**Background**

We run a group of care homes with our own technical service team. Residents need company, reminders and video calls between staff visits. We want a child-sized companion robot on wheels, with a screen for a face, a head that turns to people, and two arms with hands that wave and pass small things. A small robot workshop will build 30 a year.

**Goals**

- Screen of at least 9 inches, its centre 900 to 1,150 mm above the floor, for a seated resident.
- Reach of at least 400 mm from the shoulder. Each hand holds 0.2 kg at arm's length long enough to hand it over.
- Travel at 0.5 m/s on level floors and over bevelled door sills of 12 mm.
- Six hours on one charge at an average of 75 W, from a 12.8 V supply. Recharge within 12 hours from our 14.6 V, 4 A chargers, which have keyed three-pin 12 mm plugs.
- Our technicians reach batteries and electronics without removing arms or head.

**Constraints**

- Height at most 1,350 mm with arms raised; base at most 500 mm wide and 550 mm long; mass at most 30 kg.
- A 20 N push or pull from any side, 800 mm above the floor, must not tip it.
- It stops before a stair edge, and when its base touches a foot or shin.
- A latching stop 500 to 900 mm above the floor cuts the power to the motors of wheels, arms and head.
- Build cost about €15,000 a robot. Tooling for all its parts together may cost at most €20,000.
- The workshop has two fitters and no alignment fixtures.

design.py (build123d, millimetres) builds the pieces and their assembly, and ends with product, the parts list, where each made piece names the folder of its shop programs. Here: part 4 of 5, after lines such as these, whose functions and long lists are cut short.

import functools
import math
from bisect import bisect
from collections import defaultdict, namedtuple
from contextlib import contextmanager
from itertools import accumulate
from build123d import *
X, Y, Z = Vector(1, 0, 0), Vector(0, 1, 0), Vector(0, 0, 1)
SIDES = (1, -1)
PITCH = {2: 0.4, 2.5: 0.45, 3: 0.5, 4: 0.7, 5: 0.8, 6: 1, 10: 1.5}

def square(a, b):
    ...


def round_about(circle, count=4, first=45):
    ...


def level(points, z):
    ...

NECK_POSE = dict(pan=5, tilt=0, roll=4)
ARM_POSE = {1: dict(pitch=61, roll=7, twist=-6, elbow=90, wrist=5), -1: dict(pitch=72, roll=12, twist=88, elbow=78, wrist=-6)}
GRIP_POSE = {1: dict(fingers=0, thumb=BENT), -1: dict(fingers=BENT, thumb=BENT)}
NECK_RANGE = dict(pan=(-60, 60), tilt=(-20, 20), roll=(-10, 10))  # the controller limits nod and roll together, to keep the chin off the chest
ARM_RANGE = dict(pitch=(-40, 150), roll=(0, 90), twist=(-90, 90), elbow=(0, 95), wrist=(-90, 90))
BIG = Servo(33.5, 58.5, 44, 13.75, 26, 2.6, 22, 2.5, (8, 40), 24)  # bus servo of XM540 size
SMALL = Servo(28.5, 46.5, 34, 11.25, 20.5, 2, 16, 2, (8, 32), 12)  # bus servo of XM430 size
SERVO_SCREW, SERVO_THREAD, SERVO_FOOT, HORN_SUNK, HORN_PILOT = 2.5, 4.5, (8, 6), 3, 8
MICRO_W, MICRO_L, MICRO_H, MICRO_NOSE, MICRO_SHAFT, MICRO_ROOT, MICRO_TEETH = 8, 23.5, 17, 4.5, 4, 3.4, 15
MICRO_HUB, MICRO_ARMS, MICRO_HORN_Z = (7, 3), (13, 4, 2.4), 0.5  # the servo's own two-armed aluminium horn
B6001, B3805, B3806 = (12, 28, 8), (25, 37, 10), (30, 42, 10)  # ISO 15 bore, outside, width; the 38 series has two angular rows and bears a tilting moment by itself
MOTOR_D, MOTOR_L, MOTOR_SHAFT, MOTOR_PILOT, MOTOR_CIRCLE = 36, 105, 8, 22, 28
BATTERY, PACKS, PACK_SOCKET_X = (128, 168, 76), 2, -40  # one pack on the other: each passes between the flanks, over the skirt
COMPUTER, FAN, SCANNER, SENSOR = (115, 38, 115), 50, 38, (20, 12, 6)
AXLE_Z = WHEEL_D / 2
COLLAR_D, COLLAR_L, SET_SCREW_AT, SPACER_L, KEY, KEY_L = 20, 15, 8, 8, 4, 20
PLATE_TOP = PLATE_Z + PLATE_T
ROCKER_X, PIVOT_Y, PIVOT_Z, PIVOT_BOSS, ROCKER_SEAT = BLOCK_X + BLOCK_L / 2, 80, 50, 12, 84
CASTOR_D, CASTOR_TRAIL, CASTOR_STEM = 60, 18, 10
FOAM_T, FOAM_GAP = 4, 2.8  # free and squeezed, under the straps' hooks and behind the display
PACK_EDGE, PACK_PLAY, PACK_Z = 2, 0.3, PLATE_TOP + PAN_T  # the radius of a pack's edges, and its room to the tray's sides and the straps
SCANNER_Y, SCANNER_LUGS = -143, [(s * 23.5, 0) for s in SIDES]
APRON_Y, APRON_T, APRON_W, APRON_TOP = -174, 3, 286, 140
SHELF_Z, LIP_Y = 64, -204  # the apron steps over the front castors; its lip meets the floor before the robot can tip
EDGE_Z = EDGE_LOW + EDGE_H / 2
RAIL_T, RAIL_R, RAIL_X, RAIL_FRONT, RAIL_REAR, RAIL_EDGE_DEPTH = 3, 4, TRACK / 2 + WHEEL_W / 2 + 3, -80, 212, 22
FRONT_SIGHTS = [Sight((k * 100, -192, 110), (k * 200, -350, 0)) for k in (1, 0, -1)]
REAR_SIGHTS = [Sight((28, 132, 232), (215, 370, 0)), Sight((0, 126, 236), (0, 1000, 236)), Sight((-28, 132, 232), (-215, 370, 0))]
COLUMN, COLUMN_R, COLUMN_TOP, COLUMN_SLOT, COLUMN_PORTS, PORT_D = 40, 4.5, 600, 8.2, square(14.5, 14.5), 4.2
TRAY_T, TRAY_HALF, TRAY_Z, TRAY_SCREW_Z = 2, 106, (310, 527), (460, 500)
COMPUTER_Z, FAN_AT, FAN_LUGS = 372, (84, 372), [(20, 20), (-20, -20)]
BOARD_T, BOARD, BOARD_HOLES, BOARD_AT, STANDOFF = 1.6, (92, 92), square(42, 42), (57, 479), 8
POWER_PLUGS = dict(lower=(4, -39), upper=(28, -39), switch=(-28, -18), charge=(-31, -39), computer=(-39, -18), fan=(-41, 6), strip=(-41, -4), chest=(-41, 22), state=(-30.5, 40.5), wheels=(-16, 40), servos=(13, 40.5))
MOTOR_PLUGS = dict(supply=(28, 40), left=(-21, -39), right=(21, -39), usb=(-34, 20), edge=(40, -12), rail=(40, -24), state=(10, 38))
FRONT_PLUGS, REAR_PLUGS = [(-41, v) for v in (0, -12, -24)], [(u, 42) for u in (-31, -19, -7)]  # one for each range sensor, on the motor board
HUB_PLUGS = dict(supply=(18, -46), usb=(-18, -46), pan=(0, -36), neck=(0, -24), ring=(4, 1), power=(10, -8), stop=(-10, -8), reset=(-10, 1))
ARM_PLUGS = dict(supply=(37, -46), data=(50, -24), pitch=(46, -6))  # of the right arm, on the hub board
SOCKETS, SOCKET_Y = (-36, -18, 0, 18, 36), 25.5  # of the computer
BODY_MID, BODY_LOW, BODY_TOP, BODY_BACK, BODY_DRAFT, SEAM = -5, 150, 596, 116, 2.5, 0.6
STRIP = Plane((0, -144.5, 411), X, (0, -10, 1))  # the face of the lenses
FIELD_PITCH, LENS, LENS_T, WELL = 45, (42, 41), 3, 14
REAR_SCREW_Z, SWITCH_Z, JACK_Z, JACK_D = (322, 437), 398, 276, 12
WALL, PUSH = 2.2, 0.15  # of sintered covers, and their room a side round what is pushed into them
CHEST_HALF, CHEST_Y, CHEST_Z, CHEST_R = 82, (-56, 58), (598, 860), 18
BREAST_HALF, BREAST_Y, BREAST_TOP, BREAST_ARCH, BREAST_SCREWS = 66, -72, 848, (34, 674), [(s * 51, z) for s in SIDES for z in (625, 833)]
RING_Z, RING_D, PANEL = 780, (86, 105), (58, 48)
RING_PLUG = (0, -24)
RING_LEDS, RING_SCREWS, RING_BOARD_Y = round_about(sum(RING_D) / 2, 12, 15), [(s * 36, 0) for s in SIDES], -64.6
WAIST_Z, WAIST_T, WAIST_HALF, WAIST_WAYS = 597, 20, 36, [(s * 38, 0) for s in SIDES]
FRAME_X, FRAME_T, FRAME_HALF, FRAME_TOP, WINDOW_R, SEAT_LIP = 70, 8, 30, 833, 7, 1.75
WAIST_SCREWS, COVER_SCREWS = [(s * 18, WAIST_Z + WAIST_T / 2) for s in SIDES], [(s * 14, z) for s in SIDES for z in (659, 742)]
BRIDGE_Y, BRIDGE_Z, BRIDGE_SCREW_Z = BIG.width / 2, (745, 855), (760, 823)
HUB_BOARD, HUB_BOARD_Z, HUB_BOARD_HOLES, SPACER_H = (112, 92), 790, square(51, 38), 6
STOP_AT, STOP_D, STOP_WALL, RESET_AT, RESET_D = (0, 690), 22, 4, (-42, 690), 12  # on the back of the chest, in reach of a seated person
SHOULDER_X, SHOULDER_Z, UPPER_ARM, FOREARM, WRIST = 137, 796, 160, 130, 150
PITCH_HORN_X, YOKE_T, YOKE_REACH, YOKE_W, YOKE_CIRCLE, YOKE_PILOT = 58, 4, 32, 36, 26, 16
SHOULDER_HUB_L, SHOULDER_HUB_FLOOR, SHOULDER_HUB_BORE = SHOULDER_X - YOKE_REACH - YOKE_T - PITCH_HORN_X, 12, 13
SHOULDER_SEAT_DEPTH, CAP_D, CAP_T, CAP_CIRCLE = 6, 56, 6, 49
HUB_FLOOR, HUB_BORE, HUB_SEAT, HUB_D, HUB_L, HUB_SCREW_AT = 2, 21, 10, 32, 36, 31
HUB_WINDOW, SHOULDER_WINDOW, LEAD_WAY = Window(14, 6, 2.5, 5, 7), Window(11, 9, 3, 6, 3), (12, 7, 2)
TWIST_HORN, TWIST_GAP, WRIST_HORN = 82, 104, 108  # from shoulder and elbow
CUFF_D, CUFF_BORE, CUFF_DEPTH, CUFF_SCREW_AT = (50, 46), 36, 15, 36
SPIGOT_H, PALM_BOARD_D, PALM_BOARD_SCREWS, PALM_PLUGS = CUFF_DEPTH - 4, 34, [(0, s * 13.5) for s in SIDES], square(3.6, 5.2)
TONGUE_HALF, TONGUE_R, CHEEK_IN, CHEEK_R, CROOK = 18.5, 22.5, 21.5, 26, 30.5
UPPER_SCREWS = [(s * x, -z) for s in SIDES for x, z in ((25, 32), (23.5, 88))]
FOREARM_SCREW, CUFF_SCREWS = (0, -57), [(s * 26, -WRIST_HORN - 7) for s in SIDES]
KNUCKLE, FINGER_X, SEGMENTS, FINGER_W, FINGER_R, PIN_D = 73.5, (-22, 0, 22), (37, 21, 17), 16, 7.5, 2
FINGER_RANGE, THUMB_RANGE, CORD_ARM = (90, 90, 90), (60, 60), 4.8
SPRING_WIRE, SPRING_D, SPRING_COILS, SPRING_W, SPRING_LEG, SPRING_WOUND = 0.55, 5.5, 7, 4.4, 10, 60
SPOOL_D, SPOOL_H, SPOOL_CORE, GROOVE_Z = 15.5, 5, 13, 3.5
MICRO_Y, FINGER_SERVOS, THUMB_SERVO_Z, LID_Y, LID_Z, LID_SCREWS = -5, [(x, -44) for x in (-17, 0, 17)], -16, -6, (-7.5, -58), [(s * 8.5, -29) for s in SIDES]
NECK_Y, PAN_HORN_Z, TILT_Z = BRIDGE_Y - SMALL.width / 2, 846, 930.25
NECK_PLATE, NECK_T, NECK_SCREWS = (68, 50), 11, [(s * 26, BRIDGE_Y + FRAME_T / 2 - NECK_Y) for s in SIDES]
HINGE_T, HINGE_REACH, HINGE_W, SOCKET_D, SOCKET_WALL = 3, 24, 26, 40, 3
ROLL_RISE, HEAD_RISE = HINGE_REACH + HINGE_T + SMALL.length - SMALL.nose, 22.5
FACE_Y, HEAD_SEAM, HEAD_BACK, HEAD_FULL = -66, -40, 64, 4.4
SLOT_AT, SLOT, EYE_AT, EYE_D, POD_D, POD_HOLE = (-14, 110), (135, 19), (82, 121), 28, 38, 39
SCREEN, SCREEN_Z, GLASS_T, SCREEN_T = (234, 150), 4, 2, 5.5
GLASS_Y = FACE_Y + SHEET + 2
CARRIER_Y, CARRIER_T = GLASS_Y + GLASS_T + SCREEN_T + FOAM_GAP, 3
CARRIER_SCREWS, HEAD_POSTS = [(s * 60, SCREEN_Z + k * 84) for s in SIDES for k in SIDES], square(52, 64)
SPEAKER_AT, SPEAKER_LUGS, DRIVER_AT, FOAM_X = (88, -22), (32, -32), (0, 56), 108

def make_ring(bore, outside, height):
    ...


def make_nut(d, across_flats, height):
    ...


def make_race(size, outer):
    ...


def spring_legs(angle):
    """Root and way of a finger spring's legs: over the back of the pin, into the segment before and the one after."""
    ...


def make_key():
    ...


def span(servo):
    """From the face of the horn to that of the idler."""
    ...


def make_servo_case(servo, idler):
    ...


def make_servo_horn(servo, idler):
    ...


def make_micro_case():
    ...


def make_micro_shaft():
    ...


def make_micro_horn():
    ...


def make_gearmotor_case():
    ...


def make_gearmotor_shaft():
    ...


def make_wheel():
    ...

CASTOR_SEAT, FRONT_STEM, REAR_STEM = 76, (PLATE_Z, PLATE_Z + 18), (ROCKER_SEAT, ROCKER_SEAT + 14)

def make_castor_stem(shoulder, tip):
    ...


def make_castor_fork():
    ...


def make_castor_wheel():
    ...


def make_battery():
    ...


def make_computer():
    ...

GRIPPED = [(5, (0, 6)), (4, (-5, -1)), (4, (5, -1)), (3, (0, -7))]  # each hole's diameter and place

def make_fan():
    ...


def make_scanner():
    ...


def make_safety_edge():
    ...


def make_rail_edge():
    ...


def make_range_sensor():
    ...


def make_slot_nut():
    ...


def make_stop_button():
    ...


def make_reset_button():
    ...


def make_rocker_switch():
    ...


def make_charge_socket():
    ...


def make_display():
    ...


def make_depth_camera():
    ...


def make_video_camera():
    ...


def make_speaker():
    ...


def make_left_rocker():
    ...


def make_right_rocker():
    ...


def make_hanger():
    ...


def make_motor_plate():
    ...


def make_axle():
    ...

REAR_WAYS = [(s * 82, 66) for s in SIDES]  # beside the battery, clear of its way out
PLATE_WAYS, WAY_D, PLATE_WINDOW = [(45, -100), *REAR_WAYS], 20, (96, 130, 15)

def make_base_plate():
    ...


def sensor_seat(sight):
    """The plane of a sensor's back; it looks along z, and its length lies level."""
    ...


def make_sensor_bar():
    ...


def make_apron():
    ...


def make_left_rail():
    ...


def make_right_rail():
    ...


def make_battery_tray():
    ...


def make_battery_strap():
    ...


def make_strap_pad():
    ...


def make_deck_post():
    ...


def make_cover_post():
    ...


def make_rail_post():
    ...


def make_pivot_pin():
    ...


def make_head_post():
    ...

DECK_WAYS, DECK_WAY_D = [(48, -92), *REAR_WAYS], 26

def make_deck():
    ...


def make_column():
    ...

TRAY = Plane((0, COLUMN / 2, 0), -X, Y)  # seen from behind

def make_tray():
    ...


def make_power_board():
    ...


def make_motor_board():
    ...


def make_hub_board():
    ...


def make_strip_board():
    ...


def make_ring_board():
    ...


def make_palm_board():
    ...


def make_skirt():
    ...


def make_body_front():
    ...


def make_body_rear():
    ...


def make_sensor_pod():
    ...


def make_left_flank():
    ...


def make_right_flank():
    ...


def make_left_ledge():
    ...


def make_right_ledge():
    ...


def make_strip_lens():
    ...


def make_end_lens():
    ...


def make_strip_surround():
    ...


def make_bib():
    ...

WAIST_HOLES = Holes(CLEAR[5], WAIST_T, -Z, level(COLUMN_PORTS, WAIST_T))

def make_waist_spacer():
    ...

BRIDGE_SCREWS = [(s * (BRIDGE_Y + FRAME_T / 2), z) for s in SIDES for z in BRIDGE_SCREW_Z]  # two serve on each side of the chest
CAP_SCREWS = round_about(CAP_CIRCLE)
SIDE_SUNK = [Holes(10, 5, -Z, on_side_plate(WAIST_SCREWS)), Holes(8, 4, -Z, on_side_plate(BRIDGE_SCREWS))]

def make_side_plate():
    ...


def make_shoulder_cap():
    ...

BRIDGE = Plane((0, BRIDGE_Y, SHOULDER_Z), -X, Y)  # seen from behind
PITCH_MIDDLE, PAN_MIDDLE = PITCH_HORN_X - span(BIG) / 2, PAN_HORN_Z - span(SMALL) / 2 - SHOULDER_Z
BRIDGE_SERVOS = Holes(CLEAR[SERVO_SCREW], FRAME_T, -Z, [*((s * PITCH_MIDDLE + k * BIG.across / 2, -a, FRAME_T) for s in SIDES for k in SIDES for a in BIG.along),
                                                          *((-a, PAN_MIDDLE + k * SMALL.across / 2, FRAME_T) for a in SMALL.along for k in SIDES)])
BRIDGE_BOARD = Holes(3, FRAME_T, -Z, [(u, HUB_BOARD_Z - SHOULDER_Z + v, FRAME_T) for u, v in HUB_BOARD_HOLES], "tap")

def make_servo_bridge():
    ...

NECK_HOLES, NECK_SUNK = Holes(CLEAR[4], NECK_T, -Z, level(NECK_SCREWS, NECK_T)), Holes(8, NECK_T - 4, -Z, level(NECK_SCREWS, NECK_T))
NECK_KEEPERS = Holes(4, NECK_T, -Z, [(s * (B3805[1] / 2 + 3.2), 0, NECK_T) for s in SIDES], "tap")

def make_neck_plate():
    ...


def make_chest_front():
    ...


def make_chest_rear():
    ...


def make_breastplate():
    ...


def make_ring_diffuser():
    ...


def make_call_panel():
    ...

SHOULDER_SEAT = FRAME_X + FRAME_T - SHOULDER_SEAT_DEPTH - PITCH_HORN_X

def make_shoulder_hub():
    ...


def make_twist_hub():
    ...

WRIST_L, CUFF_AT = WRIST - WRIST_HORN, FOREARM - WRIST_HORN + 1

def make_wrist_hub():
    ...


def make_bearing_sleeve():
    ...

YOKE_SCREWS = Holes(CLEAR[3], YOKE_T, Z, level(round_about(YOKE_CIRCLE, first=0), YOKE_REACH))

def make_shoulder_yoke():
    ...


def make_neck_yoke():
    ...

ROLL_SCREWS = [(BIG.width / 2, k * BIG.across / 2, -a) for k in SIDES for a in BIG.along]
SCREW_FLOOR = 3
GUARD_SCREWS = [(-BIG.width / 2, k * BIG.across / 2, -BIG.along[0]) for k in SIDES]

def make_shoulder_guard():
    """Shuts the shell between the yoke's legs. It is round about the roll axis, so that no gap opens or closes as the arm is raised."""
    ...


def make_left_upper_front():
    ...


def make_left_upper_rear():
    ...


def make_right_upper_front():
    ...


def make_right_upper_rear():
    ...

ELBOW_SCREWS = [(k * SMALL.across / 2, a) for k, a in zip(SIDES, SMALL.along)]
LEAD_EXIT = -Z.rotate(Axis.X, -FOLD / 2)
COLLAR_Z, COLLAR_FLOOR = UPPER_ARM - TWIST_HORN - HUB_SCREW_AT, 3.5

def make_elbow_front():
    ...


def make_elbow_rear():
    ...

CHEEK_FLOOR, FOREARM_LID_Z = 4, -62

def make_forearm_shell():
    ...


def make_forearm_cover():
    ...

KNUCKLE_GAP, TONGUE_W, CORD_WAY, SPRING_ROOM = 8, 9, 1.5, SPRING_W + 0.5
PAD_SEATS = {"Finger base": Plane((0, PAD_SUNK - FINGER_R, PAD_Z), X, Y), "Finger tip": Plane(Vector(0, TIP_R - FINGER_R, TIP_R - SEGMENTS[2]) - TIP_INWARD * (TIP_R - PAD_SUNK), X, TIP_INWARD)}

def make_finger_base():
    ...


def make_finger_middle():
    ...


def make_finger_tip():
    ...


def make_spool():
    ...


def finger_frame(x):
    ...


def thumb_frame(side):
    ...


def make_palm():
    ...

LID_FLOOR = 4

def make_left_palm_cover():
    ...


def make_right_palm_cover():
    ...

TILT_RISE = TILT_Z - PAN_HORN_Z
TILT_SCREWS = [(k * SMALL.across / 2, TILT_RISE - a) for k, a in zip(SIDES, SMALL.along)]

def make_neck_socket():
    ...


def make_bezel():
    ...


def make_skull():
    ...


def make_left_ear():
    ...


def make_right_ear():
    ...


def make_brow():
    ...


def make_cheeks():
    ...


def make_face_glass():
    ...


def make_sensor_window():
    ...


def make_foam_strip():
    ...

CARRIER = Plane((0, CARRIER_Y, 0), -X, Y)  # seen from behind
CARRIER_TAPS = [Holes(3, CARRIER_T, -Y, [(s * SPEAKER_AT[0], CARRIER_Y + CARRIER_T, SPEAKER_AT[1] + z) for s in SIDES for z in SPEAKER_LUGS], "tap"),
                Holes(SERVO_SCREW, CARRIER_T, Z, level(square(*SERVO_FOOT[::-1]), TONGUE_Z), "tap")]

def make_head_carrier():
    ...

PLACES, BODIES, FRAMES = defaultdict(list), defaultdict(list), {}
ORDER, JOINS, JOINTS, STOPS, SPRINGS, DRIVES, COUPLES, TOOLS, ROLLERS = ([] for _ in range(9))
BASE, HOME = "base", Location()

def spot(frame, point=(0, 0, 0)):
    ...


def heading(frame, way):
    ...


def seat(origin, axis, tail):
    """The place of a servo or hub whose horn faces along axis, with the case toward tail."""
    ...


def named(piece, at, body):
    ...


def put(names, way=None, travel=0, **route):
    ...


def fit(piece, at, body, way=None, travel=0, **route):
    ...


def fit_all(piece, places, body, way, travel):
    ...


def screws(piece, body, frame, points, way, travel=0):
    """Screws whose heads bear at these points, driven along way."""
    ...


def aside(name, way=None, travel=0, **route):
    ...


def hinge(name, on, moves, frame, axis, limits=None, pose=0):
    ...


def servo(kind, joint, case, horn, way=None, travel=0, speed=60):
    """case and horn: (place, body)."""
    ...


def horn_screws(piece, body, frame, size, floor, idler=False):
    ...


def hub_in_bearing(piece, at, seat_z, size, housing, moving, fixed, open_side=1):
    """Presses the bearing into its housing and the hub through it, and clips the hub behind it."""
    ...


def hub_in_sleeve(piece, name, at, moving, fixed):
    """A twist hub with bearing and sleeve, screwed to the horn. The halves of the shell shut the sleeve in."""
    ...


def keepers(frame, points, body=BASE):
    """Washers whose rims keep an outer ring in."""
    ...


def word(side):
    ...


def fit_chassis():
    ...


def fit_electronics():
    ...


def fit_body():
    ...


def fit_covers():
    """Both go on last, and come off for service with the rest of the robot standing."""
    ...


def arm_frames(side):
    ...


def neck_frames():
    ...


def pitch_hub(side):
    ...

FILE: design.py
def fit_chest():
    waist, bridge, neck = Pos(0, 0, WAIST_Z), BRIDGE.location, FRAMES["neck"] * Rot(0, 0, -90)
    spacer = fit("Waist spacer", waist, BASE, Z, 20)
    JOINS.extend([name, spacer, "press"] for name in fit_all("Cable grip", [waist * Pos(*at, WAIST_T) for at in WAIST_WAYS], BASE, Z, 20))
    screws("Cap screw M5x30", BASE, waist, WAIST_HOLES.points, -Z)
    with aside("chest frame", Z, 40):
        # each servo is centred on its hub's pilot, and the hub in its plate, before either is screwed to the bridge: the bridge's clearance holes take up the offset
        fit("Servo bridge", bridge, BASE)
        for s in SIDES:
            shoulder, at, plate = f"{word(s)} shoulder", pitch_hub(s), Plane((s * FRAME_X, 0, SHOULDER_Z), -Z, X * s).location
            with aside(shoulder + " drive", -Y, 70):
                hub_in_bearing("Shoulder hub", at, SHOULDER_SEAT, B3806, fit("Side plate", plate, BASE), shoulder, BASE)
                fit("Shoulder cap", plate * Pos(0, 0, FRAME_T), BASE, X * s, 35)
                screws("Button screw M3x12", BASE, plate, level(CAP_SCREWS, FRAME_T + CAP_T), -Z, 35)
                servo("Pitch servo", shoulder + " pitch", (seat((s * PITCH_HORN_X, 0, SHOULDER_Z), X * s, -Z), BASE), (at, shoulder), X * -s, 15)
                screws("Cap screw M2.5x16", shoulder, at, level(round_about(BIG.circle), SHOULDER_HUB_FLOOR), -Z, 55)
        top = Pos(0, NECK_Y, BRIDGE_Z[1])
        with aside("neck drive", -Y, 70):
            hub_in_bearing("Twist hub", neck, HUB_SEAT, B3805, fit("Neck plate", top, BASE), "neck", BASE)
            keepers(top, NECK_KEEPERS.points)
            servo("Twist servo", "neck pan", (seat((0, NECK_Y, PAN_HORN_Z), Z, X), BASE), (neck, "neck"), -Z, 15)
            horn_screws("Cap screw M2x6", "neck", neck, SMALL, HUB_FLOOR)
        screws("Cap screw M2.5x12", BASE, bridge, BRIDGE_SERVOS.points, -Z)
        for s in SIDES:
            screws("Cap screw M4x12", BASE, HOME, [(s * (FRAME_X + FRAME_T - SIDE_SUNK[1].depth), y, z) for y, z in BRIDGE_SCREWS if y > 0], X * -s)
        screws("Cap screw M4x12", BASE, top, level(NECK_SCREWS, NECK_T - NECK_SUNK.depth), -Z, 24)
        fit_all("Board spacer", [bridge * Pos(p) for p in BRIDGE_BOARD.points], BASE, Y, 15)
        fit("Hub board", bridge * Pos(0, HUB_BOARD_Z - SHOULDER_Z, FRAME_T + SPACER_H), BASE, Y, 20)
        screws("Cap screw M3x12", BASE, bridge, [(u, v, FRAME_T + SPACER_H + BOARD_T) for u, v, _ in BRIDGE_BOARD.points], -Z)
    for s in SIDES:
        screws("Cap screw M5x12", BASE, HOME, [(s * (FRAME_X + FRAME_T - SIDE_SUNK[0].depth), y, z) for y, z in WAIST_SCREWS], X * -s)
    with aside("breast", -Y, 70):
        fit("Chest front", HOME, BASE)
        with aside("breastplate", -Y, 20):
            plate, face = fit("Breastplate", HOME, BASE), Plane((0, BREAST_Y + LENS_T, RING_Z), X, -Y).location
            JOINS.extend([fit(piece, face, BASE, -Y, 15), plate, "glue"] for piece in ("Ring diffuser", "Call panel"))
            board = Plane((0, RING_BOARD_Y + BOARD_T, RING_Z), X, -Y).location
            fit("Ring board", board, BASE, Y, 20)
            screws("Tapping screw 2.2x6.5", BASE, board, level(RING_SCREWS, 0), Z)
        screws("Tapping screw 2.9x9.5", BASE, HOME, [(x, CHEST_Y[0] + WALL, z) for x, z in BREAST_SCREWS], -Y)
    with aside("chest rear", Y, 70):
        fit("Chest rear", HOME, BASE)
        for button, nut, (x, z), depth in (("Stop button", "Button nut", STOP_AT, STOP_WALL + 6), ("Reset button", "Reset nut", RESET_AT, WALL + 3)):
            panel = Plane((x, CHEST_Y[1], z), X, Y).location
            fit(button, panel, BASE, Y, 50)
            fit(nut, panel * Pos(0, 0, -depth), BASE, -Y, 45)
    for s in SIDES:
        screws("Button screw M4x10", BASE, HOME, [(s * CHEST_HALF, y, z) for y, z in COVER_SCREWS], X * -s)


def fit_head():
    neck, nape, head = (FRAMES[name] for name in ("neck", "nape", "head"))
    roll = head * Pos(0, 0, -HEAD_RISE)
    tilt_seat, roll_seat = seat((span(SMALL) / 2, 0, 0), X, -Z), seat((0, -span(SMALL) / 2, 0), -Y, -Z)
    up, back = heading(head, Z), heading(head, Y)
    fit("Neck socket", neck, "neck", Z, 20)
    for s in SIDES:
        screws("Button screw M3x8", "neck", neck, [(s * (HUB_D / 2 + COLLAR_FLOOR), 0, HUB_SCREW_AT)], X * -s)
    servo("Hinge servo", "neck tilt", (neck * Pos(0, 0, TILT_RISE) * tilt_seat, "neck"), (nape * tilt_seat, "nape"), Z, 45, 45)
    for s in SIDES:
        screws("Cap screw M2.5x6", "neck", neck, [(x, s * (SMALL.width / 2 + SOCKET_WALL), z) for x, z in TILT_SCREWS], Y * -s)
    with aside("nape", heading(nape, Z), 45):
        servo("Hinge servo", "neck roll", (nape * Pos(0, 0, ROLL_RISE) * roll_seat, "nape"), (roll * roll_seat, "head"), speed=45)
        fit("Neck yoke", nape * Rot(0, 0, 90), "nape", heading(nape, -Z), 15)
        screws("Cap screw M2.5x6", "nape", nape, level(square(*SERVO_FOOT), HINGE_REACH), Z, 45)
    horn_screws("Cap screw M2x6", "nape", nape * tilt_seat, SMALL, HINGE_T, True)
    carrier = head * CARRIER.location
    with aside("head frame", up, 130):
        fit("Head carrier", head, "head")
        fit("Neck yoke", roll, "head", -up, 100)
        screws("Cap screw M2.5x6", "head", roll, level(square(*SERVO_FOOT[::-1]), HINGE_REACH), Z, 45)
        fit_all("Head post", [carrier * Pos(*at, CARRIER_T) for at in HEAD_POSTS], "head", back, 20)
        screws("Button screw M3x8", "head", carrier, level(HEAD_POSTS, 0), Z)
        fit_all("Speaker", [carrier * Pos(s * SPEAKER_AT[0], SPEAKER_AT[1], CARRIER_T) for s in SIDES], "head", back, 20)
        screws("Button screw M3x6", "head", head, [(x, y + 3, z) for x, y, z in CARRIER_TAPS[0].points], -Y)
    horn_screws("Cap screw M2x6", "head", roll * roll_seat, SMALL, HINGE_T, True)
    facing = lambda x, y, z: head * Plane((x, y, z), X, -Y).location
    with aside("face", -back, 40):
        bezel = fit("Bezel", head, "head")
        brow, cheeks = (fit(piece, head, "head", back, 45) for piece in ("Brow", "Cheeks"))
        JOINS.extend([[brow, bezel, "glue"], [cheeks, bezel, "glue"],
                      [fit("Sensor window", facing(SLOT_AT[0], GLASS_Y, SLOT_AT[1]), "head", -back, 15), brow, "glue"],
                      [fit("Video camera", facing(EYE_AT[0], FACE_Y, EYE_AT[1]), "head", -back, 25), brow, "glue"],
                      [fit("Depth camera", head * Pos(SLOT_AT[0], GLASS_Y, SLOT_AT[1]), "head", back, 30), brow, "glue"]])
        fit("Face glass", facing(0, GLASS_Y + GLASS_T, SCREEN_Z), "head", back, 30)
        display = fit("Display", head * Pos(0, GLASS_Y + GLASS_T, SCREEN_Z), "head", back, 30)
        JOINS.extend([foam, display, "glue"] for foam in fit_all("Foam strip", [facing(s * FOAM_X, CARRIER_Y - FOAM_GAP + FOAM_T, SCREEN_Z) for s in SIDES], "head", back, 25))
    screws("Tapping screw 2.9x9.5", "head", carrier, level(CARRIER_SCREWS, CARRIER_T), -Z)
    with aside("skull", back, 120):
        skull = fit("Skull", head, "head")
        JOINS.extend([fit(f"{word(s).title()} ear", head, "head", heading(head, X * s), 15), skull, "glue"] for s in SIDES)
    screws("Button screw M3x8", "head", head, [(x, HEAD_BACK, z) for x, z in HEAD_POSTS], -Y)
    for name, on, moves, frame, axis in (("pan", BASE, "neck", neck * Pos(0, 0, HUB_SEAT + B3805[2] / 2), Z), ("tilt", "neck", "nape", nape, X), ("roll", "nape", "head", roll, -Y)):
        hinge("neck " + name, on, moves, frame, axis, NECK_RANGE[name], NECK_POSE[name])


def spool_travel(ranges):
    """Degrees of the spool that wind in the cord of a whole digit; at each pin it runs straight from hole to hole."""
    leaves, enters = Vector(-CORD_ARM, KNUCKLE_GAP), Vector(-CORD_ARM, -CORD_ARM - 1.8)
    stroke = sum((leaves - enters).length - (leaves - enters.rotate(Axis.Z, -angle)).length for angle in ranges)
    return round(math.degrees(stroke / CORD_R))


def fit_spool(digit, hand, at, ranges, bent, winds=-1):
    """winds: the sense about the servo's shaft that shuts the digit."""
    body, turn = digit + " spool", spool_travel(ranges)
    pair = put([named("Finger servo case", at, hand), named("Finger servo shaft", at, body)], heading(at, Z), 35)
    for piece in ("Finger servo horn", "Spool"):
        fit(piece, at * Pos(0, 0, MICRO_HORN_Z), body, heading(at, Z), 20)
    screws("Cap screw M2x6", body, at, [(0, 0, MICRO_HORN_Z + SPOOL_H)], -Z, 20)
    hinge(digit, hand, body, at, Z * winds, (0, turn), turn * bent / ranges[0])
    DRIVES.append({"joint": digit, "by": pair, "rated": 0.1, "peak": 0.28, "speed": 300})
    FRAMES[body] = at


def fit_digit(digit, on, root, segments, ranges, bent, pins_from):
    for (piece, length), limit in zip(segments, ranges):
        body, frame = f"{digit} {piece.split()[1]}", root * Rot(-bent, 0, 0)
        spring = fit("Bent finger spring" if bent else "Finger spring", root, on, heading(root, -Z), 16)
        SPRINGS.append({"copy": spring, **{end: [to, spot(root, at + way * SPRING_LEG)] for end, to, (at, way) in zip(("from", "to"), (on, body), spring_legs(bent))}})
        link = fit(piece, frame, body, heading(frame, -Z), 20)
        JOINS.append([fit("Finger pin", frame * Plane((-FINGER_W / 2, 0, 0), z_dir=X).location, body, heading(frame, X * pins_from), 42), link, "glue"])
        if piece in PAD_SEATS:
            pad = frame * PAD_SEATS[piece].location
            JOINS.append([fit("Finger pad", pad, body, heading(pad, -Z), 5), link, "glue"])
        hinge(body, on, body, frame, -X, (0, limit), bent)
        # like springs share the cord's pull evenly among the pins; where a segment meets what the hand holds, the others wrap on round it
        COUPLES.append({"follows": body, "drive": digit, "ratio": limit / spool_travel(ranges), "cable": True})
        FRAMES[body], on, root = frame, body, frame * Pos(0, 0, -length)


def fit_hand(side):
    hand, grip = f"{word(side)} hand", GRIP_POSE[side]
    frame, segments = FRAMES[hand], list(zip(("Finger base", "Finger middle", "Finger tip"), SEGMENTS))
    palm = fit("Palm", frame, hand)
    fit("Palm board", frame * Pos(0, 0, SPIGOT_H), hand, heading(frame, Z), 15)
    screws("Tapping screw 2.2x6.5", hand, frame, level(PALM_BOARD_SCREWS, SPIGOT_H + BOARD_T), -Z)
    for k in (1, 0, 2):  # the middle finger first, while its pins have room
        digit, (x, z) = f"{word(side)} finger {k + 1}", FINGER_SERVOS[k]
        fit_spool(digit, hand, frame * seat((x, MICRO_Y, z), -Y, Z), FINGER_RANGE, grip["fingers"])
        fit_digit(digit, hand, frame * finger_frame(FINGER_X[k]), segments, FINGER_RANGE, grip["fingers"], 1 if k else -1)
    digit = f"{word(side)} thumb"
    fit_spool(digit, hand, frame * seat((side * (MICRO_L / 2 - MICRO_NOSE), MICRO_Y, THUMB_SERVO_Z), -Y, X * -side), THUMB_RANGE, grip["thumb"], -side)
    fit(f"{word(side).title()} palm cover", frame, hand, heading(frame, -Y), 20)
    screws("Tapping screw 2.2x9.5", hand, frame, [(x, LID_Y - LID_FLOOR, z) for x, z in LID_SCREWS], Y, 22)
    fit_digit(digit, hand, frame * thumb_frame(side), segments[1:], THUMB_RANGE, grip["thumb"], -side)
    TOOLS.append({"on": palm, "at": spot(frame, (0, -35, -55)), "payload_kg": 0.2})


def fit_arm(side):
    arm, big = word(side), word(side).title()
    shoulder, upper, link, fore, hand = names = list(arm_frames(side))
    S, U, L, F, H = (FRAMES[name] for name in names)
    roll_seat, elbow_seat = seat((0, -span(BIG) / 2, 0), -Y, -Z), seat((span(SMALL) / 2, 0, 0), X, Z)
    twist_hub, wrist_hub = L * seat((0, 0, UPPER_ARM - TWIST_HORN), -Z, Y * side), H * seat((0, 0, WRIST_L), -Z, Y * side)
    yoke_at = S * Plane((0, 0, 0), Z * side, X * -side).location
    fit("Shoulder yoke", yoke_at, shoulder, X * side, 15)
    screws("Sunk screw M3x10", shoulder, yoke_at, YOKE_SCREWS.points, Z, 55)
    with aside(f"{arm} knuckle", X * side, 55):
        servo("Roll servo", f"{arm} shoulder roll", (U * roll_seat, upper), (S * roll_seat, shoulder))
        guard = U * Rot(0, 0, 90 - 90 * side)
        fit("Shoulder guard", guard, upper, heading(guard, -X), 45)
        screws("Cap screw M2.5x6", upper, guard, [(x - SCREW_FLOOR, y, z) for x, y, z in GUARD_SCREWS], X, 22)
    horn_screws("Cap screw M2.5x8", shoulder, S * roll_seat, BIG, YOKE_T, True)
    with aside(f"{arm} arm", heading(U, Y), 70):
        fit(f"{big} upper rear", U, upper)
        with aside(f"{arm} elbow", heading(U, -Y), 60):
            servo("Twist servo", f"{arm} twist", (U * seat((0, 0, -TWIST_HORN), -Z, Y), upper), (twist_hub, link), speed=90)
            hub_in_sleeve("Twist hub", f"{arm} twist hub", twist_hub, link, upper)
            fit("Elbow rear", L, link, heading(L, Y), 40)
            servo("Hinge servo", f"{arm} elbow", (L * elbow_seat, link), (F * elbow_seat, fore), heading(L, -Y), 35, 90)
            fit("Elbow front", L, link, heading(L, -Y), 40)
            for s in SIDES:
                screws("Cap screw M2.5x6", link, L, [(x, s * (SMALL.width / 2 + SCREW_FLOOR), z) for x, z in ELBOW_SCREWS], Y * -s, 22)
                screws("Button screw M3x8", link, L, [(0, s * (HUB_D / 2 + COLLAR_FLOOR), COLLAR_Z)], Y * -s, 22)
            with aside(f"{arm} forearm", heading(F, -Z), 60):
                fit("Forearm shell", F, fore)
                with aside(f"{arm} wrist", heading(F, -Y), 50):
                    servo("Twist servo", f"{arm} wrist", (F * seat((0, 0, -WRIST_HORN), -Z, -Y), fore), (wrist_hub, hand), speed=120)
                    hub_in_sleeve("Wrist hub", f"{arm} wrist hub", wrist_hub, hand, fore)
                fit("Forearm cover", F, fore, heading(F, -Y), 45)
                screws("Tapping screw 2.9x13", fore, F, [(FOREARM_SCREW[0], 4, FOREARM_SCREW[1])], -Y, 42)
                screws("Tapping screw 2.9x13", fore, F, [(x, -4, z) for x, z in CUFF_SCREWS], Y, 42)
                with aside(hand, heading(H, -Z), 20):
                    fit_hand(side)
                for s in SIDES:
                    screws("Tapping screw 2.9x13", hand, wrist_hub, [(s * CUFF_D[1] / 2, 0, CUFF_SCREW_AT)], X * -s)
            for z, way in ((CHEEK_FLOOR, -Z), (-span(SMALL) - CHEEK_FLOOR, Z)):
                screws("Cap screw M2x8", fore, F * elbow_seat, level(round_about(SMALL.circle), z), way, 20)
    fit(f"{big} upper front", U, upper, heading(U, -Y), 45)
    screws("Tapping screw 2.9x13", upper, U, [(x, 4, z) for x, z in UPPER_SCREWS], -Y, 48)
    screws("Cap screw M2.5x6", upper, U, [(side * (x + SCREW_FLOOR), y, z) for x, y, z in ROLL_SCREWS], X * -side, 22)
    axes = (("pitch", "shoulder pitch", BASE, shoulder, S * Pos(side * (PITCH_HORN_X + SHOULDER_SEAT + B3806[2] / 2 - SHOULDER_X), 0, 0), -X), ("roll", "shoulder roll", shoulder, upper, U, Y * -side),
            ("twist", "twist", upper, link, U * Pos(0, 0, -TWIST_HORN - HUB_SEAT - B3805[2] / 2), Z * -side), ("elbow", "elbow", link, fore, L, -X), ("wrist", "wrist", fore, hand, F * Pos(0, 0, -WRIST_HORN - HUB_SEAT - B3805[2] / 2), Z * -side))
    for key, name, on, moves, frame, axis in axes:
        hinge(f"{arm} {name}", on, moves, frame, axis, ARM_RANGE[key], ARM_POSE[side][key])


def plan():
    FRAMES.update({BASE: HOME, **arm_frames(1), **arm_frames(-1), **neck_frames()})
    fit_chassis()
    fit_electronics()
    fit_body()
    fit_chest()
    fit_head()
    for side in SIDES:
        fit_arm(side)
    fit_covers()


def copies(name, piece):
    return [at * piece for at in PLACES[name]]


# ---------------------------------------------------------------- cables
BUS, BRANCH, CORD = 1.8, 1.2, 0.6  # the thickness of the flat servo lead (cores of 0.75 mm2, 7.2 wide), the finger servos' leads, the tendons
CORD_R = (SPOOL_CORE + CORD) / 2
BLACK, RED, GREY = "black rubber", "#c0281e plastic", "#77787c plastic"
CORES = ((1, RED), (-1, BLACK))


def on(body, *points, side=1):
    return [(body, spot(FRAMES[body], (side * x, y, z))) for x, y, z in points]


def cable(d, finish, *legs):
    """A cable through the corners of its legs, each corner rounded."""
    corners = [corner for leg in legs for corner in leg]
    points = [p for _, p in corners]
    ways = [(b - a).normalized() for a, b in zip(points, points[1:])]
    sharp = [0, *(math.tan(math.radians(a.get_angle(b)) / 2) + 0.02 for a, b in zip(ways, ways[1:])), 0]
    radii = [(b - a).length / (s + t or 1) for a, b, s, t in zip(points, points[1:], sharp, sharp[1:])]
    through = [[corners[0][0], points[0], ways[0]]]
    for k, (body, p) in enumerate(corners[1:], 1):
        reach = sharp[k] * min(8 * d, *radii[k - 1:k + 1])
        for q, way in [(p - ways[k - 1] * reach, ways[k - 1]), (p + ways[min(k, len(ways) - 1)] * reach, ways[min(k, len(ways) - 1)])]:
            if (q - through[-1][1]).length > d / 2:
                through.append([body, q, way])
    return {"d": d, "finish": finish, "through": through}


def spliced(lead, *tails):
    """A flat lead from splice to splice, and the tails that leave it there. Each tail starts on the lead, near its own first point."""
    through, cuts = lead["through"], []
    for (_, near), *tail in tails:
        cuts.append(k := min(range(1, len(through) - 1), key=lambda i: (through[i][1] - near).length))
        yield cable(BUS, BLACK, [through[k][:2]], tail)
    ends = [0, *sorted(cuts), len(through) - 1]
    yield from ({**lead, "through": through[a:b + 1]} for a, b in zip(ends, ends[1:]))


def plug(board, at, rise):
    """The last straight of a lead that comes square to a board."""
    return [(BASE, board.from_local_coords((*at, BOARD_T + h))) for h in (rise, 0)]


def on_tray(side):
    return Plane(TRAY.from_local_coords((side * BOARD_AT[0], BOARD_AT[1], STANDOFF)), -X, Y)


HUB = Plane(BRIDGE.from_local_coords((0, HUB_BOARD_Z - SHOULDER_Z, FRAME_T + SPACER_H)), -X, Y)


def to_power(name, rise, aside=0):
    return plug(on_tray(1), (POWER_PLUGS[name][0] + aside, POWER_PLUGS[name][1]), rise)


def to_motor(name, rise):
    return plug(on_tray(-1), MOTOR_PLUGS[name], rise)


def edge_on(at, aside=0):
    """A lead that comes up to a plug at the hub board's lower edge."""
    return on(BASE, *((-at[0] - aside, HUB.origin.Y + BOARD_T + 3, z) for z in (716, HUB_BOARD_Z + at[1])))


def computer(k, x):
    return on(BASE, *((u, COLUMN / 2 + TRAY_T + SOCKET_Y, COMPUTER_Z + SOCKETS[k]) for u in (COMPUTER[0] / 2 - 8, x)))


def rear_way(side, dx, dy, low, high=330):
    """Up through the plate's and the deck's way at one side of the battery."""
    x, y = REAR_WAYS[side < 0]
    return on(BASE, *((x + dx, y + dy, z) for z in (low, high)))


def base_cables():
    (way_x, way_y), (deck_x, deck_y), back = PLATE_WAYS[0], DECK_WAYS[0], BATTERY[1] / 2
    for k, pack in enumerate(("lower", "upper")):
        z = PACK_Z + (k + 0.5) * BATTERY[2]
        for s, colour in CORES:
            x = PACK_SOCKET_X + 3.6 * s
            yield cable(4, colour, on(BASE, (x, back - 8, z), (x, back + 15 + 2 * s, z), (-72 - 2 * s, back + 10 + 2 * s, z)), rear_way(-1, 4.4 * k - 6, 2.2 * s, z + 50, 345), to_power(pack, 36, 3.6 * s))
    for s, across_back in ((1, []), (-1, [(36, 82, 345)])):
        yield cable(5, GREY, on(f"{word(s)} rocker", (s * 9, MOTOR_D / 2 - 2, AXLE_Z), (s * 9, REAR_WAYS[0][1] - 3, PIVOT_Z + 10)), rear_way(s, 3.5, -2.5, PIVOT_Z + 10, 345), on(BASE, *across_back), to_motor(word(s), 50))
    front_way = lambda dx, dy, low: on(BASE, *((deck_x + dx, deck_y + dy, z) for z in (low, 280, 335)))
    end = (APRON_W / 2, RAIL_FRONT - RAIL_T - 8, EDGE_Z)
    for name, k, start in (("edge", 0, [(0, LIP_Y - APRON_T, EDGE_Z), (0, -150, EDGE_Z), (15, -125, 88)]), ("rail", 1, [end, (end[0] - 22, *end[1:]), (100, end[1], 88)])):
        x = way_x - 2 + 4 * k
        yield cable(3, BLACK, on(BASE, *start, (x, way_y, 88), (x, way_y, 140)), front_way(2 + 4 * k, -4, 200), on(BASE, (94 + 4 * k, -10, 380), (94 + 4 * k, 68, 380), (50, 84, 455 - 8 * k)), to_motor(name, 44))
    for k, (sight, at) in enumerate(zip(FRONT_SIGHTS, FRONT_PLUGS)):
        x, y, z = sensor_seat(sight).origin
        over = [[(x, -160, z), (64, -118, z)], [(x, -171, z), (x + 3, -167, z), (34, -167, z), (34, -118, z)], [(x, -160, z), (-45, -116, z), (-10, -117, z), (28, -113, z)]][k]
        yield cable(2.5, GREY, on(BASE, (x, y, z), *over, (deck_x + 5 - 5 * k, way_y - 8, 150)), front_way(5 - 3 * k, 4, 230), on(BASE, (90, -10, 372 - 3 * k), (90, 62, 372 - 3 * k)), plug(on_tray(-1), at, 32 - 4 * k))
    for k, (sight, at) in enumerate(zip(REAR_SIGHTS, REAR_PLUGS)):
        x, y, z = sensor_seat(sight).origin
        yield cable(2.5, GREY, on(BASE, (x, y, z), (x, BODY_BACK - 6, z), (x + 3, 104 - 3 * k, z), (50, 104 - 3 * k, z), (74 - 3 * k, 92 - 2 * k, z + 4)), rear_way(1, 1 - 3 * k, 5 - k, 275), on(BASE, (76 - 3 * k, 72, 440), (72 - 4 * k, 72, 480)), plug(on_tray(-1), at, 28))
    yield cable(3, GREY, computer(1, 84), on(BASE, (84, -10, 360)), front_way(-5, -1, 200)[::-1], on(BASE, (22, -110, 150), (0, -112, PLATE_TOP + 12), (0, SCANNER_Y + SCANNER / 2, PLATE_TOP + 10)))
    yield cable(4, BLACK, on(BASE, (0, BODY_BACK - 13, JACK_Z), (0, 91, JACK_Z), (-60, 91, JACK_Z - 14)), rear_way(-1, 3, 6, 280), on(BASE, (-40, 80, 380)), to_power("charge", 40))


def body_cables():
    strip, usb = Plane(STRIP.from_local_coords((0, 0, -WELL)), X, -STRIP.z_dir), on_tray(-1).from_local_coords((*MOTOR_PLUGS["usb"], 7))
    waist = lambda way, k: on(BASE, *((*(a + b for a, b in zip(WAIST_WAYS[way], GRIPPED[k][1])), z) for z in (575, 645)))
    yield cable(2.5, BLACK, plug(strip, (0, 0), 35)[::-1], on(BASE, (74, -10, 381), (74, 68, 381), (30, 88, 470)), to_power("strip", 36))
    for s, colour in CORES:
        yield cable(1.2, colour, on(BASE, *((x + 1.25 * s, y, z) for x, y, z in ((-FAN_AT[0], 27, FAN_AT[1] + FAN / 2), (-FAN_AT[0], 27, 410), (-60, 56 + s, 422), (-50, 56 + s, 485)))), to_power("fan", 26 + s, -1.25 * s))
        yield cable(4, colour, to_power("servos", 34, 3.6 * s)[::-1], on(BASE, (-46 - 4 * s, 42, 550)), waist(1, 1 if s > 0 else 2), edge_on(HUB_PLUGS["supply"], -3.6 * s))
    yield cable(4, RED, on(BASE, (0, BODY_BACK - 17, SWITCH_Z), (0, 80, SWITCH_Z), (-29, 78, SWITCH_Z + 25)), to_power("switch", 44))
    yield cable(3.5, BLACK, computer(4, 100), on(BASE, (96, 74, 450), (20, 84, 462)), to_power("computer", 48))
    yield cable(4.5, RED, to_power("wheels", 32)[::-1], to_motor("supply", 32))
    yield cable(2.5, GREY, to_power("state", 24)[::-1], to_motor("state", 24))
    yield cable(5, GREY, to_power("chest", 34)[::-1], on(BASE, (-30, 46, 545)), waist(1, 0), on(BASE, (-26, 50, 725)), plug(HUB, HUB_PLUGS["power"], 19))
    yield cable(3, GREY, computer(3, 106), on(BASE, (100, 60, 480), (62, 42, 535)), waist(0, 3), edge_on(HUB_PLUGS["usb"]))
    yield cable(3, GREY, computer(2, 122), on(BASE, (120, usb.Y, usb.Z), tuple(usb)))
    yield cable(5, BLACK, computer(0, 112), on(BASE, (112, 58, 420), (86, 66, 490), (52, 46, 540)), waist(0, 0), on(BASE, (22, 50, 730), (22, 50, 822), (0, 34, 848), (0, 34, 868)),
                on("head", (0, 32, -112), (26, 42, -80), (-24, 42, -40), (-10, 30, DRIVER_AT[1]), (DRIVER_AT[0], GLASS_Y + GLASS_T + SCREEN_T + 12, DRIVER_AT[1])))


UNDER_BRIDGE = BRIDGE_Z[0] - 13


def from_hub(at, x, y):
    """From an upright plug down the hub board, and forward under the bridge as far as y."""
    return [*plug(HUB, at, 19)[::-1], *on(BASE, (x, HUB.origin.Y + BOARD_T + 19, UNDER_BRIDGE), (x, y, UNDER_BRIDGE))]


def chest_cables():
    pan, tilt, ring_z = SHOULDER_Z + PAN_MIDDLE, TILT_RISE - sum(SMALL.along) / 2, RING_Z + RING_PLUG[1]
    (reset_x, reset_z), rear = RESET_AT, CHEST_Y[1]
    for s, colour in CORES:  # a two-core lead for each contact of the stop button
        (u, v), y = HUB_PLUGS["stop"], rear - 33 + 5 * s
        yield cable(2.5, GREY, from_hub((u + 2.5 * s, v), 9 - 2.5 * s, y), on(BASE, (STOP_AT[0], y, STOP_AT[1] + 10)))
        u, v = HUB_PLUGS["reset"]
        yield cable(1.2, colour, from_hub((u + 1.25 * s, v), -10 - s, 26), on(BASE, (reset_x - 2 * s, 24, reset_z), (reset_x - 2 * s, rear - 18, reset_z)))
    yield cable(2.5, BLACK, from_hub(HUB_PLUGS["ring"], -4, -10), on(BASE, (0, -35, ring_z), (0, RING_BOARD_Y + BOARD_T, ring_z)))
    yield cable(BUS, BLACK, from_hub(HUB_PLUGS["pan"], 4, -26), on(BASE, (sum(SMALL.along) / 2, -26, pan), (sum(SMALL.along) / 2, NECK_Y - SMALL.width / 2 + 5, pan)))
    neck = cable(BUS, BLACK, from_hub(HUB_PLUGS["neck"], 0, -26), on(BASE, (-30, -34, 825), (-16, -32, PAN_HORN_Z + HUB_WINDOW.at)),
                 on("neck", (0, -22, HUB_WINDOW.at), (0, 0, HUB_WINDOW.at), (0, 0, HUB_L + 5), (0, 27, HUB_L + 5), (4, 27, tilt - 6), (22, 30, tilt + 20)),
                 on("nape", (34, 16, 18), (27, 0, ROLL_RISE - sum(SMALL.along) / 2), (SMALL.width / 2 - 5, 0, ROLL_RISE - sum(SMALL.along) / 2)))
    yield from spliced(neck, on("neck", (1.5, 27, HUB_L + 12), (0, 27, tilt), (0, SMALL.width / 2 - 5, tilt)))
    for s in SIDES:
        pitch, at = (-s * ARM_PLUGS["pitch"][0], ARM_PLUGS["pitch"][1]), SHOULDER_Z - sum(BIG.along) / 2
        yield cable(BUS, BLACK, from_hub(pitch, -pitch[0], -30), on(BASE, (PITCH_MIDDLE, -30, at), (PITCH_MIDDLE, 5 - BIG.width / 2, at), side=s))


def head_cables():
    (x, z), back = DRIVER_AT, GLASS_Y + GLASS_T + SCREEN_T + 12
    yield cable(2.5, GREY, on("head", (x - 14, back, z + 14), (x - 14, -30, z + 14), (SLOT_AT[0], -36, SLOT_AT[1]), (SLOT_AT[0], GLASS_Y + 10, SLOT_AT[1])))
    yield cable(2.5, GREY, on("head", (x + 22, back, z + 14), (x + 22, -28, z + 14), (EYE_AT[0], -28, EYE_AT[1] - 8), (EYE_AT[0], FACE_Y + 17, EYE_AT[1] - 8)))
    for s in SIDES:
        for k, colour in CORES:
            yield cable(1.2, colour, on("head", (x + 24, back, z - 12 + k), (x + 24, -34, z - 12 + k), (60 + k, -38, SPEAKER_AT[1] + k), (SPEAKER_AT[0] - 14, -38, SPEAKER_AT[1] + k), side=s))


def curl(body, turn, z, way, side):
    """A slack turn round a hub, from the far side to its window; way is the side that it passes."""
    end = -turn if way > 0 else turn
    angles = [math.radians(180 + (end - 180) * k / 5) for k in range(1, 5)]
    return on(body, *((16.5 * math.cos(a), way * (21 + 2 * math.sin(a)) * math.sin(a), z) for a in angles), side=side)

def arm_cables(side):
    """One flat lead runs the length of the arm. Short tails with plugs leave it for the hub's data socket and for each servo."""
    shoulder, upper, link, fore, hand = arm_frames(side)
    leg, (supply, data) = functools.partial(on, side=side), ((-side * u, v) for u, v in (ARM_PLUGS["supply"], ARM_PLUGS["data"]))
    large, small, socket = sum(BIG.along) / 2, sum(SMALL.along) / 2, SMALL.width / 2 - 3
    window, twist, wrist = PITCH_HORN_X + SHOULDER_WINDOW.at - SHOULDER_X, -TWIST_HORN - HUB_WINDOW.at, -WRIST_HORN - HUB_WINDOW.at
    twist_plug, wrist_plug = span(SMALL) / 2 - TWIST_HORN, span(SMALL) / 2 - WRIST_HORN
    lead = cable(BUS, BLACK, edge_on(supply)[::-1], leg(BASE, (44, -40, 716), (56, -44, SHOULDER_Z - 44), (62, -24, SHOULDER_Z - 38)),
                 leg(shoulder, (window, 0, -24), (window, 0, 2), (window + 14, 0, 1), (-25, 0, 0), (-24, -15, 7)), leg(upper, (-17, -16, 19), (-22, -4.5, 12), (-25.5, -4, -3), (-21, -3.5, -16), (-18.6, 0, -26), (-18.8, 0, -55), (-18, 0, -70), (-17, 0, twist + 4)),
                 curl(upper, ARM_POSE[side]["twist"], twist + 1, 1, side), leg(link, *((x, y, UPPER_ARM + twist) for x, y in ((18, -1.1), (8.9, -0.8), (0, 0)))),
                 on(link, (0, 0, 39), (3, -17.3, 38), (3, -17.3, small + 7), (-3, -17.3, small - 7), (-2, -17, -6), tuple(LEAD_EXIT * (TONGUE_R + 6))),
                 leg(fore, (10, 15, -40), (-14, 12, -50), (-18, -8, -66), (-18, -8, -93), (-18, -6, wrist + 5)), curl(fore, ARM_POSE[side]["wrist"], wrist + 1, -1, side),
                 leg(hand, *((x, y, WRIST + wrist) for x, y in ((18, 1), (9.2, 0.5), (0, 0))), (0, 0, SPIGOT_H + BOARD_T)))
    yield from spliced(lead, [*leg(BASE, (38, 21, 716)), *from_hub(data, -data[0], 40)[::-1]],
                       leg(upper, (-25.5, -4, -3), (-26, 0, -12), (-24, 0, 3 - large), (3 - BIG.width / 2, 0, -large)),
                       leg(upper, (-18.8, 0, twist_plug + 7), (-20, 15, twist_plug), (-socket, small + 3, twist_plug)),
                       on(link, (0, 0, 48), (0, 1, 39), (1, 18.3, 37), (0.5, 18.3, small + 1), (0, socket, small - 3)),
                       leg(fore, (-17, -4, -63), (-18, -10.5, -69), (-18, -10.5, wrist_plug + 6), (-20, -17, wrist_plug), (-socket, -small - 3, wrist_plug)))
    *fingers, thumb = PALM_PLUGS[::-1]
    yield cable(BRANCH, GREY, leg(hand, (*thumb, SPIGOT_H), (*thumb, 5), (0, -2.5, -5), (0, -2.5, THUMB_SERVO_Z + MICRO_W / 2)))
    for at, (x, z) in zip(fingers, FINGER_SERVOS):
        tail, way = z + MICRO_L - MICRO_NOSE, math.copysign(1, x - 1)
        yield cable(BRANCH, GREY, leg(hand, (*at, SPIGOT_H), (*at, 5), (4 * way, -2.5, -6), (15 * way, -2.5, -6), *([(x, -2.5, -16)] if x else [(-15, -2.5, tail + 2.6), (-5, -2.5, tail + 2.6)]), (x, -2.5, tail)))


def tendons(side):
    """One cord a digit, from its spool along the palm's side to its tip."""
    hand, arm, off = f"{word(side)} hand", word(side), -CORD_ARM - 0.1
    y, rim = MICRO_Y - 0.5 - GROOVE_Z, CORD_R + 0.15

    def along(digit, names, lengths):
        for name, length in zip(names, lengths):
            yield on(f"{digit} {name}", (0, off, -7), (0, off, (6.5 if name == "tip" else KNUCKLE_GAP) - length))

    for k, (x, z) in enumerate(FINGER_SERVOS):
        digit = f"{arm} finger {k + 1}"
        start = [(digit + " spool", spot(FRAMES[hand], (x - rim, y, z)))]
        yield cable(CORD, "white cord", start, on(hand, (x - rim, y, z - 7), *(spot(finger_frame(FINGER_X[k]), (0, off, h)) for h in (16, KNUCKLE_GAP))), *along(digit, ("base", "middle", "tip"), SEGMENTS))
    digit, root = f"{arm} thumb", FRAMES[hand] * thumb_frame(side)
    turn = math.copysign(1, heading(thumb_frame(side), -Y).Z)
    start = [(body, spot(FRAMES[hand], (side * (MICRO_L / 2 - MICRO_NOSE + u), y, THUMB_SERVO_Z + turn * rim))) for body, u in ((digit + " spool", 0), (hand, 6))]
    yield cable(CORD, "white cord", start, [(hand, spot(root, (0, off, h))) for h in (20, KNUCKLE_GAP)], *along(digit, ("middle", "tip"), SEGMENTS[1:]))


def cables():
    return [*base_cables(), *body_cables(), *chest_cables(), *head_cables(), *(c for side in SIDES for c in (*arm_cables(side), *tendons(side)))]


def made(name, material, finish):
    return {name: {"folder": name.lower().replace(" ", "_"), "material": material, "finish": finish}}


def bought(name, finish, grams, *tapped):
    threads = [{"male": False, "d": h.d, "pitch": PITCH[h.d], "from": Vector(p), "to": Vector(p) + h.way * h.depth} for h in tapped for p in h.points]
    return {"bought": name, "finish": finish, "grams": grams, **({"threads": threads} if threads else {})}


def castor(kind, stem, grams):
    name, thread = f"swivel castor 60 mm with M10x{stem[1] - stem[0]} stem, {stem[0]} high", {"male": True, "d": CASTOR_STEM, "pitch": PITCH[CASTOR_STEM], "from": Z * stem[0], "to": Z * stem[1]}
    return {kind + " stem": {**bought(name, "zinc steel", grams), "threads": [thread]}, kind + " fork": bought(name, "blackened steel", 110), kind + " wheel": bought(name, "black rubber", 70)}


BRIGHT_SCREWS = ("Button screw M4x10", "Button screw M5x8")
FINGER_SPRING = f"torsion spring of music wire EN 10270-1 DH, {SPRING_WIRE} x {SPRING_D}, {SPRING_COILS} coils, legs {SPRING_LEG}, wound by {{}} degrees"
STANDARDS = {"Cap": "ISO4762", "Button": "ISO7380", "Sunk": "ISO10642", "Set": "ISO4026", "Tapping": "TAPPING"}

if __name__ == "__main__":
    plan()
    assembly = Compound(children=[
        *copies("Base plate", make_base_plate()),  # Base plate
        *copies("Left rocker", make_left_rocker()),  # Left rocker
        *copies("Right rocker", make_right_rocker()),  # Right rocker
        *copies("Hanger", make_hanger()),  # Hanger
        *copies("Pivot pin", make_pivot_pin()),  # Pivot pin
        *copies("Motor plate", make_motor_plate()),  # Motor plate
        *copies("Axle", make_axle()),  # Axle
        *copies("Apron", make_apron()),  # Apron
        *copies("Left rail", make_left_rail()),  # Left rail
        *copies("Right rail", make_right_rail()),  # Right rail
        *copies("Rail post", make_rail_post()),  # Rail post
        *copies("Sensor bar", make_sensor_bar()),  # Sensor bar
        *copies("Sensor pod", make_sensor_pod()),  # Sensor pod
        *copies("Battery tray", make_battery_tray()),  # Battery tray
        *copies("Battery strap", make_battery_strap()),  # Battery strap
        *copies("Strap pad", make_strap_pad()),  # Strap pad
        *copies("Deck post", make_deck_post()),  # Deck post
        *copies("Deck", make_deck()),  # Deck
        *copies("Column", make_column()),  # Column
        *copies("Tray", make_tray()),  # Tray
        *copies("Cover post", make_cover_post()),  # Cover post
        *copies("Power board", make_power_board()),  # Power board
        *copies("Motor board", make_motor_board()),  # Motor board
        *copies("Hub board", make_hub_board()),  # Hub board
        *copies("Strip board", make_strip_board()),  # Strip board
        *copies("Ring board", make_ring_board()),  # Ring board
        *copies("Palm board", make_palm_board()),  # Palm board
        *copies("Skirt", make_skirt()),  # Skirt
        *copies("Body front", make_body_front()),  # Body front
        *copies("Body rear", make_body_rear()),  # Body rear
        *copies("Left flank", make_left_flank()),  # Left flank
        *copies("Right flank", make_right_flank()),  # Right flank
        *copies("Left ledge", make_left_ledge()),  # Left ledge
        *copies("Right ledge", make_right_ledge()),  # Right ledge
        *copies("Strip surround", make_strip_surround()),  # Strip surround
        *copies("Strip lens", make_strip_lens()),  # Strip lens
        *copies("End lens", make_end_lens()),  # End lens
        *copies("Bib", make_bib()),  # Bib
        *copies("Waist spacer", make_waist_spacer()),  # Waist spacer
        *copies("Side plate", make_side_plate()),  # Side plate
        *copies("Shoulder cap", make_shoulder_cap()),  # Shoulder cap
        *copies("Servo bridge", make_servo_bridge()),  # Servo bridge
        *copies("Neck plate", make_neck_plate()),  # Neck plate
        *copies("Chest front", make_chest_front()),  # Chest front
        *copies("Chest rear", make_chest_rear()),  # Chest rear
        *copies("Breastplate", make_breastplate()),  # Breastplate
        *copies("Ring diffuser", make_ring_diffuser()),  # Ring diffuser
        *copies("Call panel", make_call_panel()),  # Call panel
        *copies("Shoulder hub", make_shoulder_hub()),  # Shoulder hub
        *copies("Shoulder yoke", make_shoulder_yoke()),  # Shoulder yoke
        *copies("Shoulder guard", make_shoulder_guard()),  # Shoulder guard
        *copies("Twist hub", make_twist_hub()),  # Twist hub
        *copies("Wrist hub", make_wrist_hub()),  # Wrist hub
        *copies("Bearing sleeve", make_bearing_sleeve()),  # Bearing sleeve
        *copies("Left upper front", make_left_upper_front()),  # Left upper front
        *copies("Left upper rear", make_left_upper_rear()),  # Left upper rear
        *copies("Right upper front", make_right_upper_front()),  # Right upper front
        *copies("Right upper rear", make_right_upper_rear()),  # Right upper rear
        *copies("Elbow front", make_elbow_front()),  # Elbow front
        *copies("Elbow rear", make_elbow_rear()),  # Elbow rear
        *copies("Forearm shell", make_forearm_shell()),  # Forearm shell
        *copies("Forearm cover", make_forearm_cover()),  # Forearm cover
        *copies("Palm", make_palm()),  # Palm
        *copies("Left palm cover", make_left_palm_cover()),  # Left palm cover
        *copies("Right palm cover", make_right_palm_cover()),  # Right palm cover
        *copies("Finger base", make_finger_base()),  # Finger base
        *copies("Finger middle", make_finger_middle()),  # Finger middle
        *copies("Finger tip", make_finger_tip()),  # Finger tip
        *copies("Spool", make_spool()),  # Spool
        *copies("Neck socket", make_neck_socket()),  # Neck socket
        *copies("Neck yoke", make_neck_yoke()),  # Neck yoke
        *copies("Head carrier", make_head_carrier()),  # Head carrier
        *copies("Head post", make_head_post()),  # Head post
        *copies("Bezel", make_bezel()),  # Bezel
        *copies("Skull", make_skull()),  # Skull
        *copies("Left ear", make_left_ear()),  # Left ear
        *copies("Right ear", make_right_ear()),  # Right ear
        *copies("Brow", make_brow()),  # Brow
        *copies("Cheeks", make_cheeks()),  # Cheeks
        *copies("Face glass", make_face_glass()),  # Face glass
        *copies("Sensor window", make_sensor_window()),  # Sensor window
        *copies("Foam strip", make_foam_strip()),  # Foam strip
        *copies("Pitch servo case", make_servo_case(BIG, False)),  # Pitch servo case
        *copies("Pitch servo horn", make_servo_horn(BIG, False)),  # Pitch servo horn
        *copies("Roll servo case", make_servo_case(BIG, True)),  # Roll servo case
        *copies("Roll servo horn", make_servo_horn(BIG, True)),  # Roll servo horn
        *copies("Twist servo case", make_servo_case(SMALL, False)),  # Twist servo case
        *copies("Twist servo horn", make_servo_horn(SMALL, False)),  # Twist servo horn
        *copies("Hinge servo case", make_servo_case(SMALL, True)),  # Hinge servo case
        *copies("Hinge servo horn", make_servo_horn(SMALL, True)),  # Hinge servo horn
        *copies("Finger servo case", make_micro_case()),  # Finger servo case
        *copies("Finger servo shaft", make_micro_shaft()),  # Finger servo shaft
        *copies("Finger servo horn", make_micro_horn()),  # Finger servo horn
        *copies("Gearmotor case", make_gearmotor_case()),  # Gearmotor case
        *copies("Gearmotor shaft", make_gearmotor_shaft()),  # Gearmotor shaft
        *copies("Wheel", make_wheel()),  # Wheel
        *copies("Front castor stem", make_castor_stem(*FRONT_STEM)),  # Front castor stem
        *copies("Front castor fork", make_castor_fork()),  # Front castor fork
        *copies("Front castor wheel", make_castor_wheel()),  # Front castor wheel
        *copies("Rear castor stem", make_castor_stem(*REAR_STEM)),  # Rear castor stem
        *copies("Rear castor fork", make_castor_fork()),  # Rear castor fork
        *copies("Rear castor wheel", make_castor_wheel()),  # Rear castor wheel
        *copies("Inner ring 6001", make_race(B6001, False)),  # Inner ring 6001
        *copies("Outer ring 6001", make_race(B6001, True)),  # Outer ring 6001
        *copies("Inner ring 3805", make_race(B3805, False)),  # Inner ring 3805
        *copies("Outer ring 3805", make_race(B3805, True)),  # Outer ring 3805
        *copies("Inner ring 3806", make_race(B3806, False)),  # Inner ring 3806
        *copies("Outer ring 3806", make_race(B3806, True)),  # Outer ring 3806
        *copies("Battery", make_battery()),  # Battery
        *copies("Computer", make_computer()),  # Computer
        *copies("Fan", make_fan()),  # Fan
        *copies("Laser scanner", make_scanner()),  # Laser scanner
        *copies("Safety edge", make_safety_edge()),  # Safety edge
        *copies("Rail edge", make_rail_edge()),  # Rail edge
        *copies("Range sensor", make_range_sensor()),  # Range sensor
        *copies("Slot nut", make_slot_nut()),  # Slot nut
        *copies("Stop button", make_stop_button()),  # Stop button
        *copies("Button nut", make_nut(STOP_D, 27, 6)),  # Button nut
        *copies("Reset button", make_reset_button()),  # Reset button
        *copies("Reset nut", make_nut(RESET_D, 14, 3)),  # Reset nut
        *copies("Main switch", make_rocker_switch()),  # Main switch
        *copies("Charge socket", make_charge_socket()),  # Charge socket
        *copies("Socket nut", make_nut(JACK_D, 15, 3)),  # Socket nut
        *copies("Display", make_display()),  # Display
        *copies("Depth camera", make_depth_camera()),  # Depth camera
        *copies("Video camera", make_video_camera()),  # Video camera
        *copies("Speaker", make_speaker()),  # Speaker
        *copies("Key", make_key()),  # Key
        *copies("Wheel spacer", make_ring(12.1, 17, SPACER_L)),  # Wheel spacer
        *copies("Wheel washer", make_ring(5.3, 20, 1.6)),  # Wheel washer
        *copies("Board spacer", make_ring(3.2, 6, SPACER_H)),  # Board spacer
        *copies("Standoff", make_ring(3, 4.2, STANDOFF)),  # Standoff
        *copies("Nut M3", make_nut(3, 5.5, 2.4)),  # Nut M3
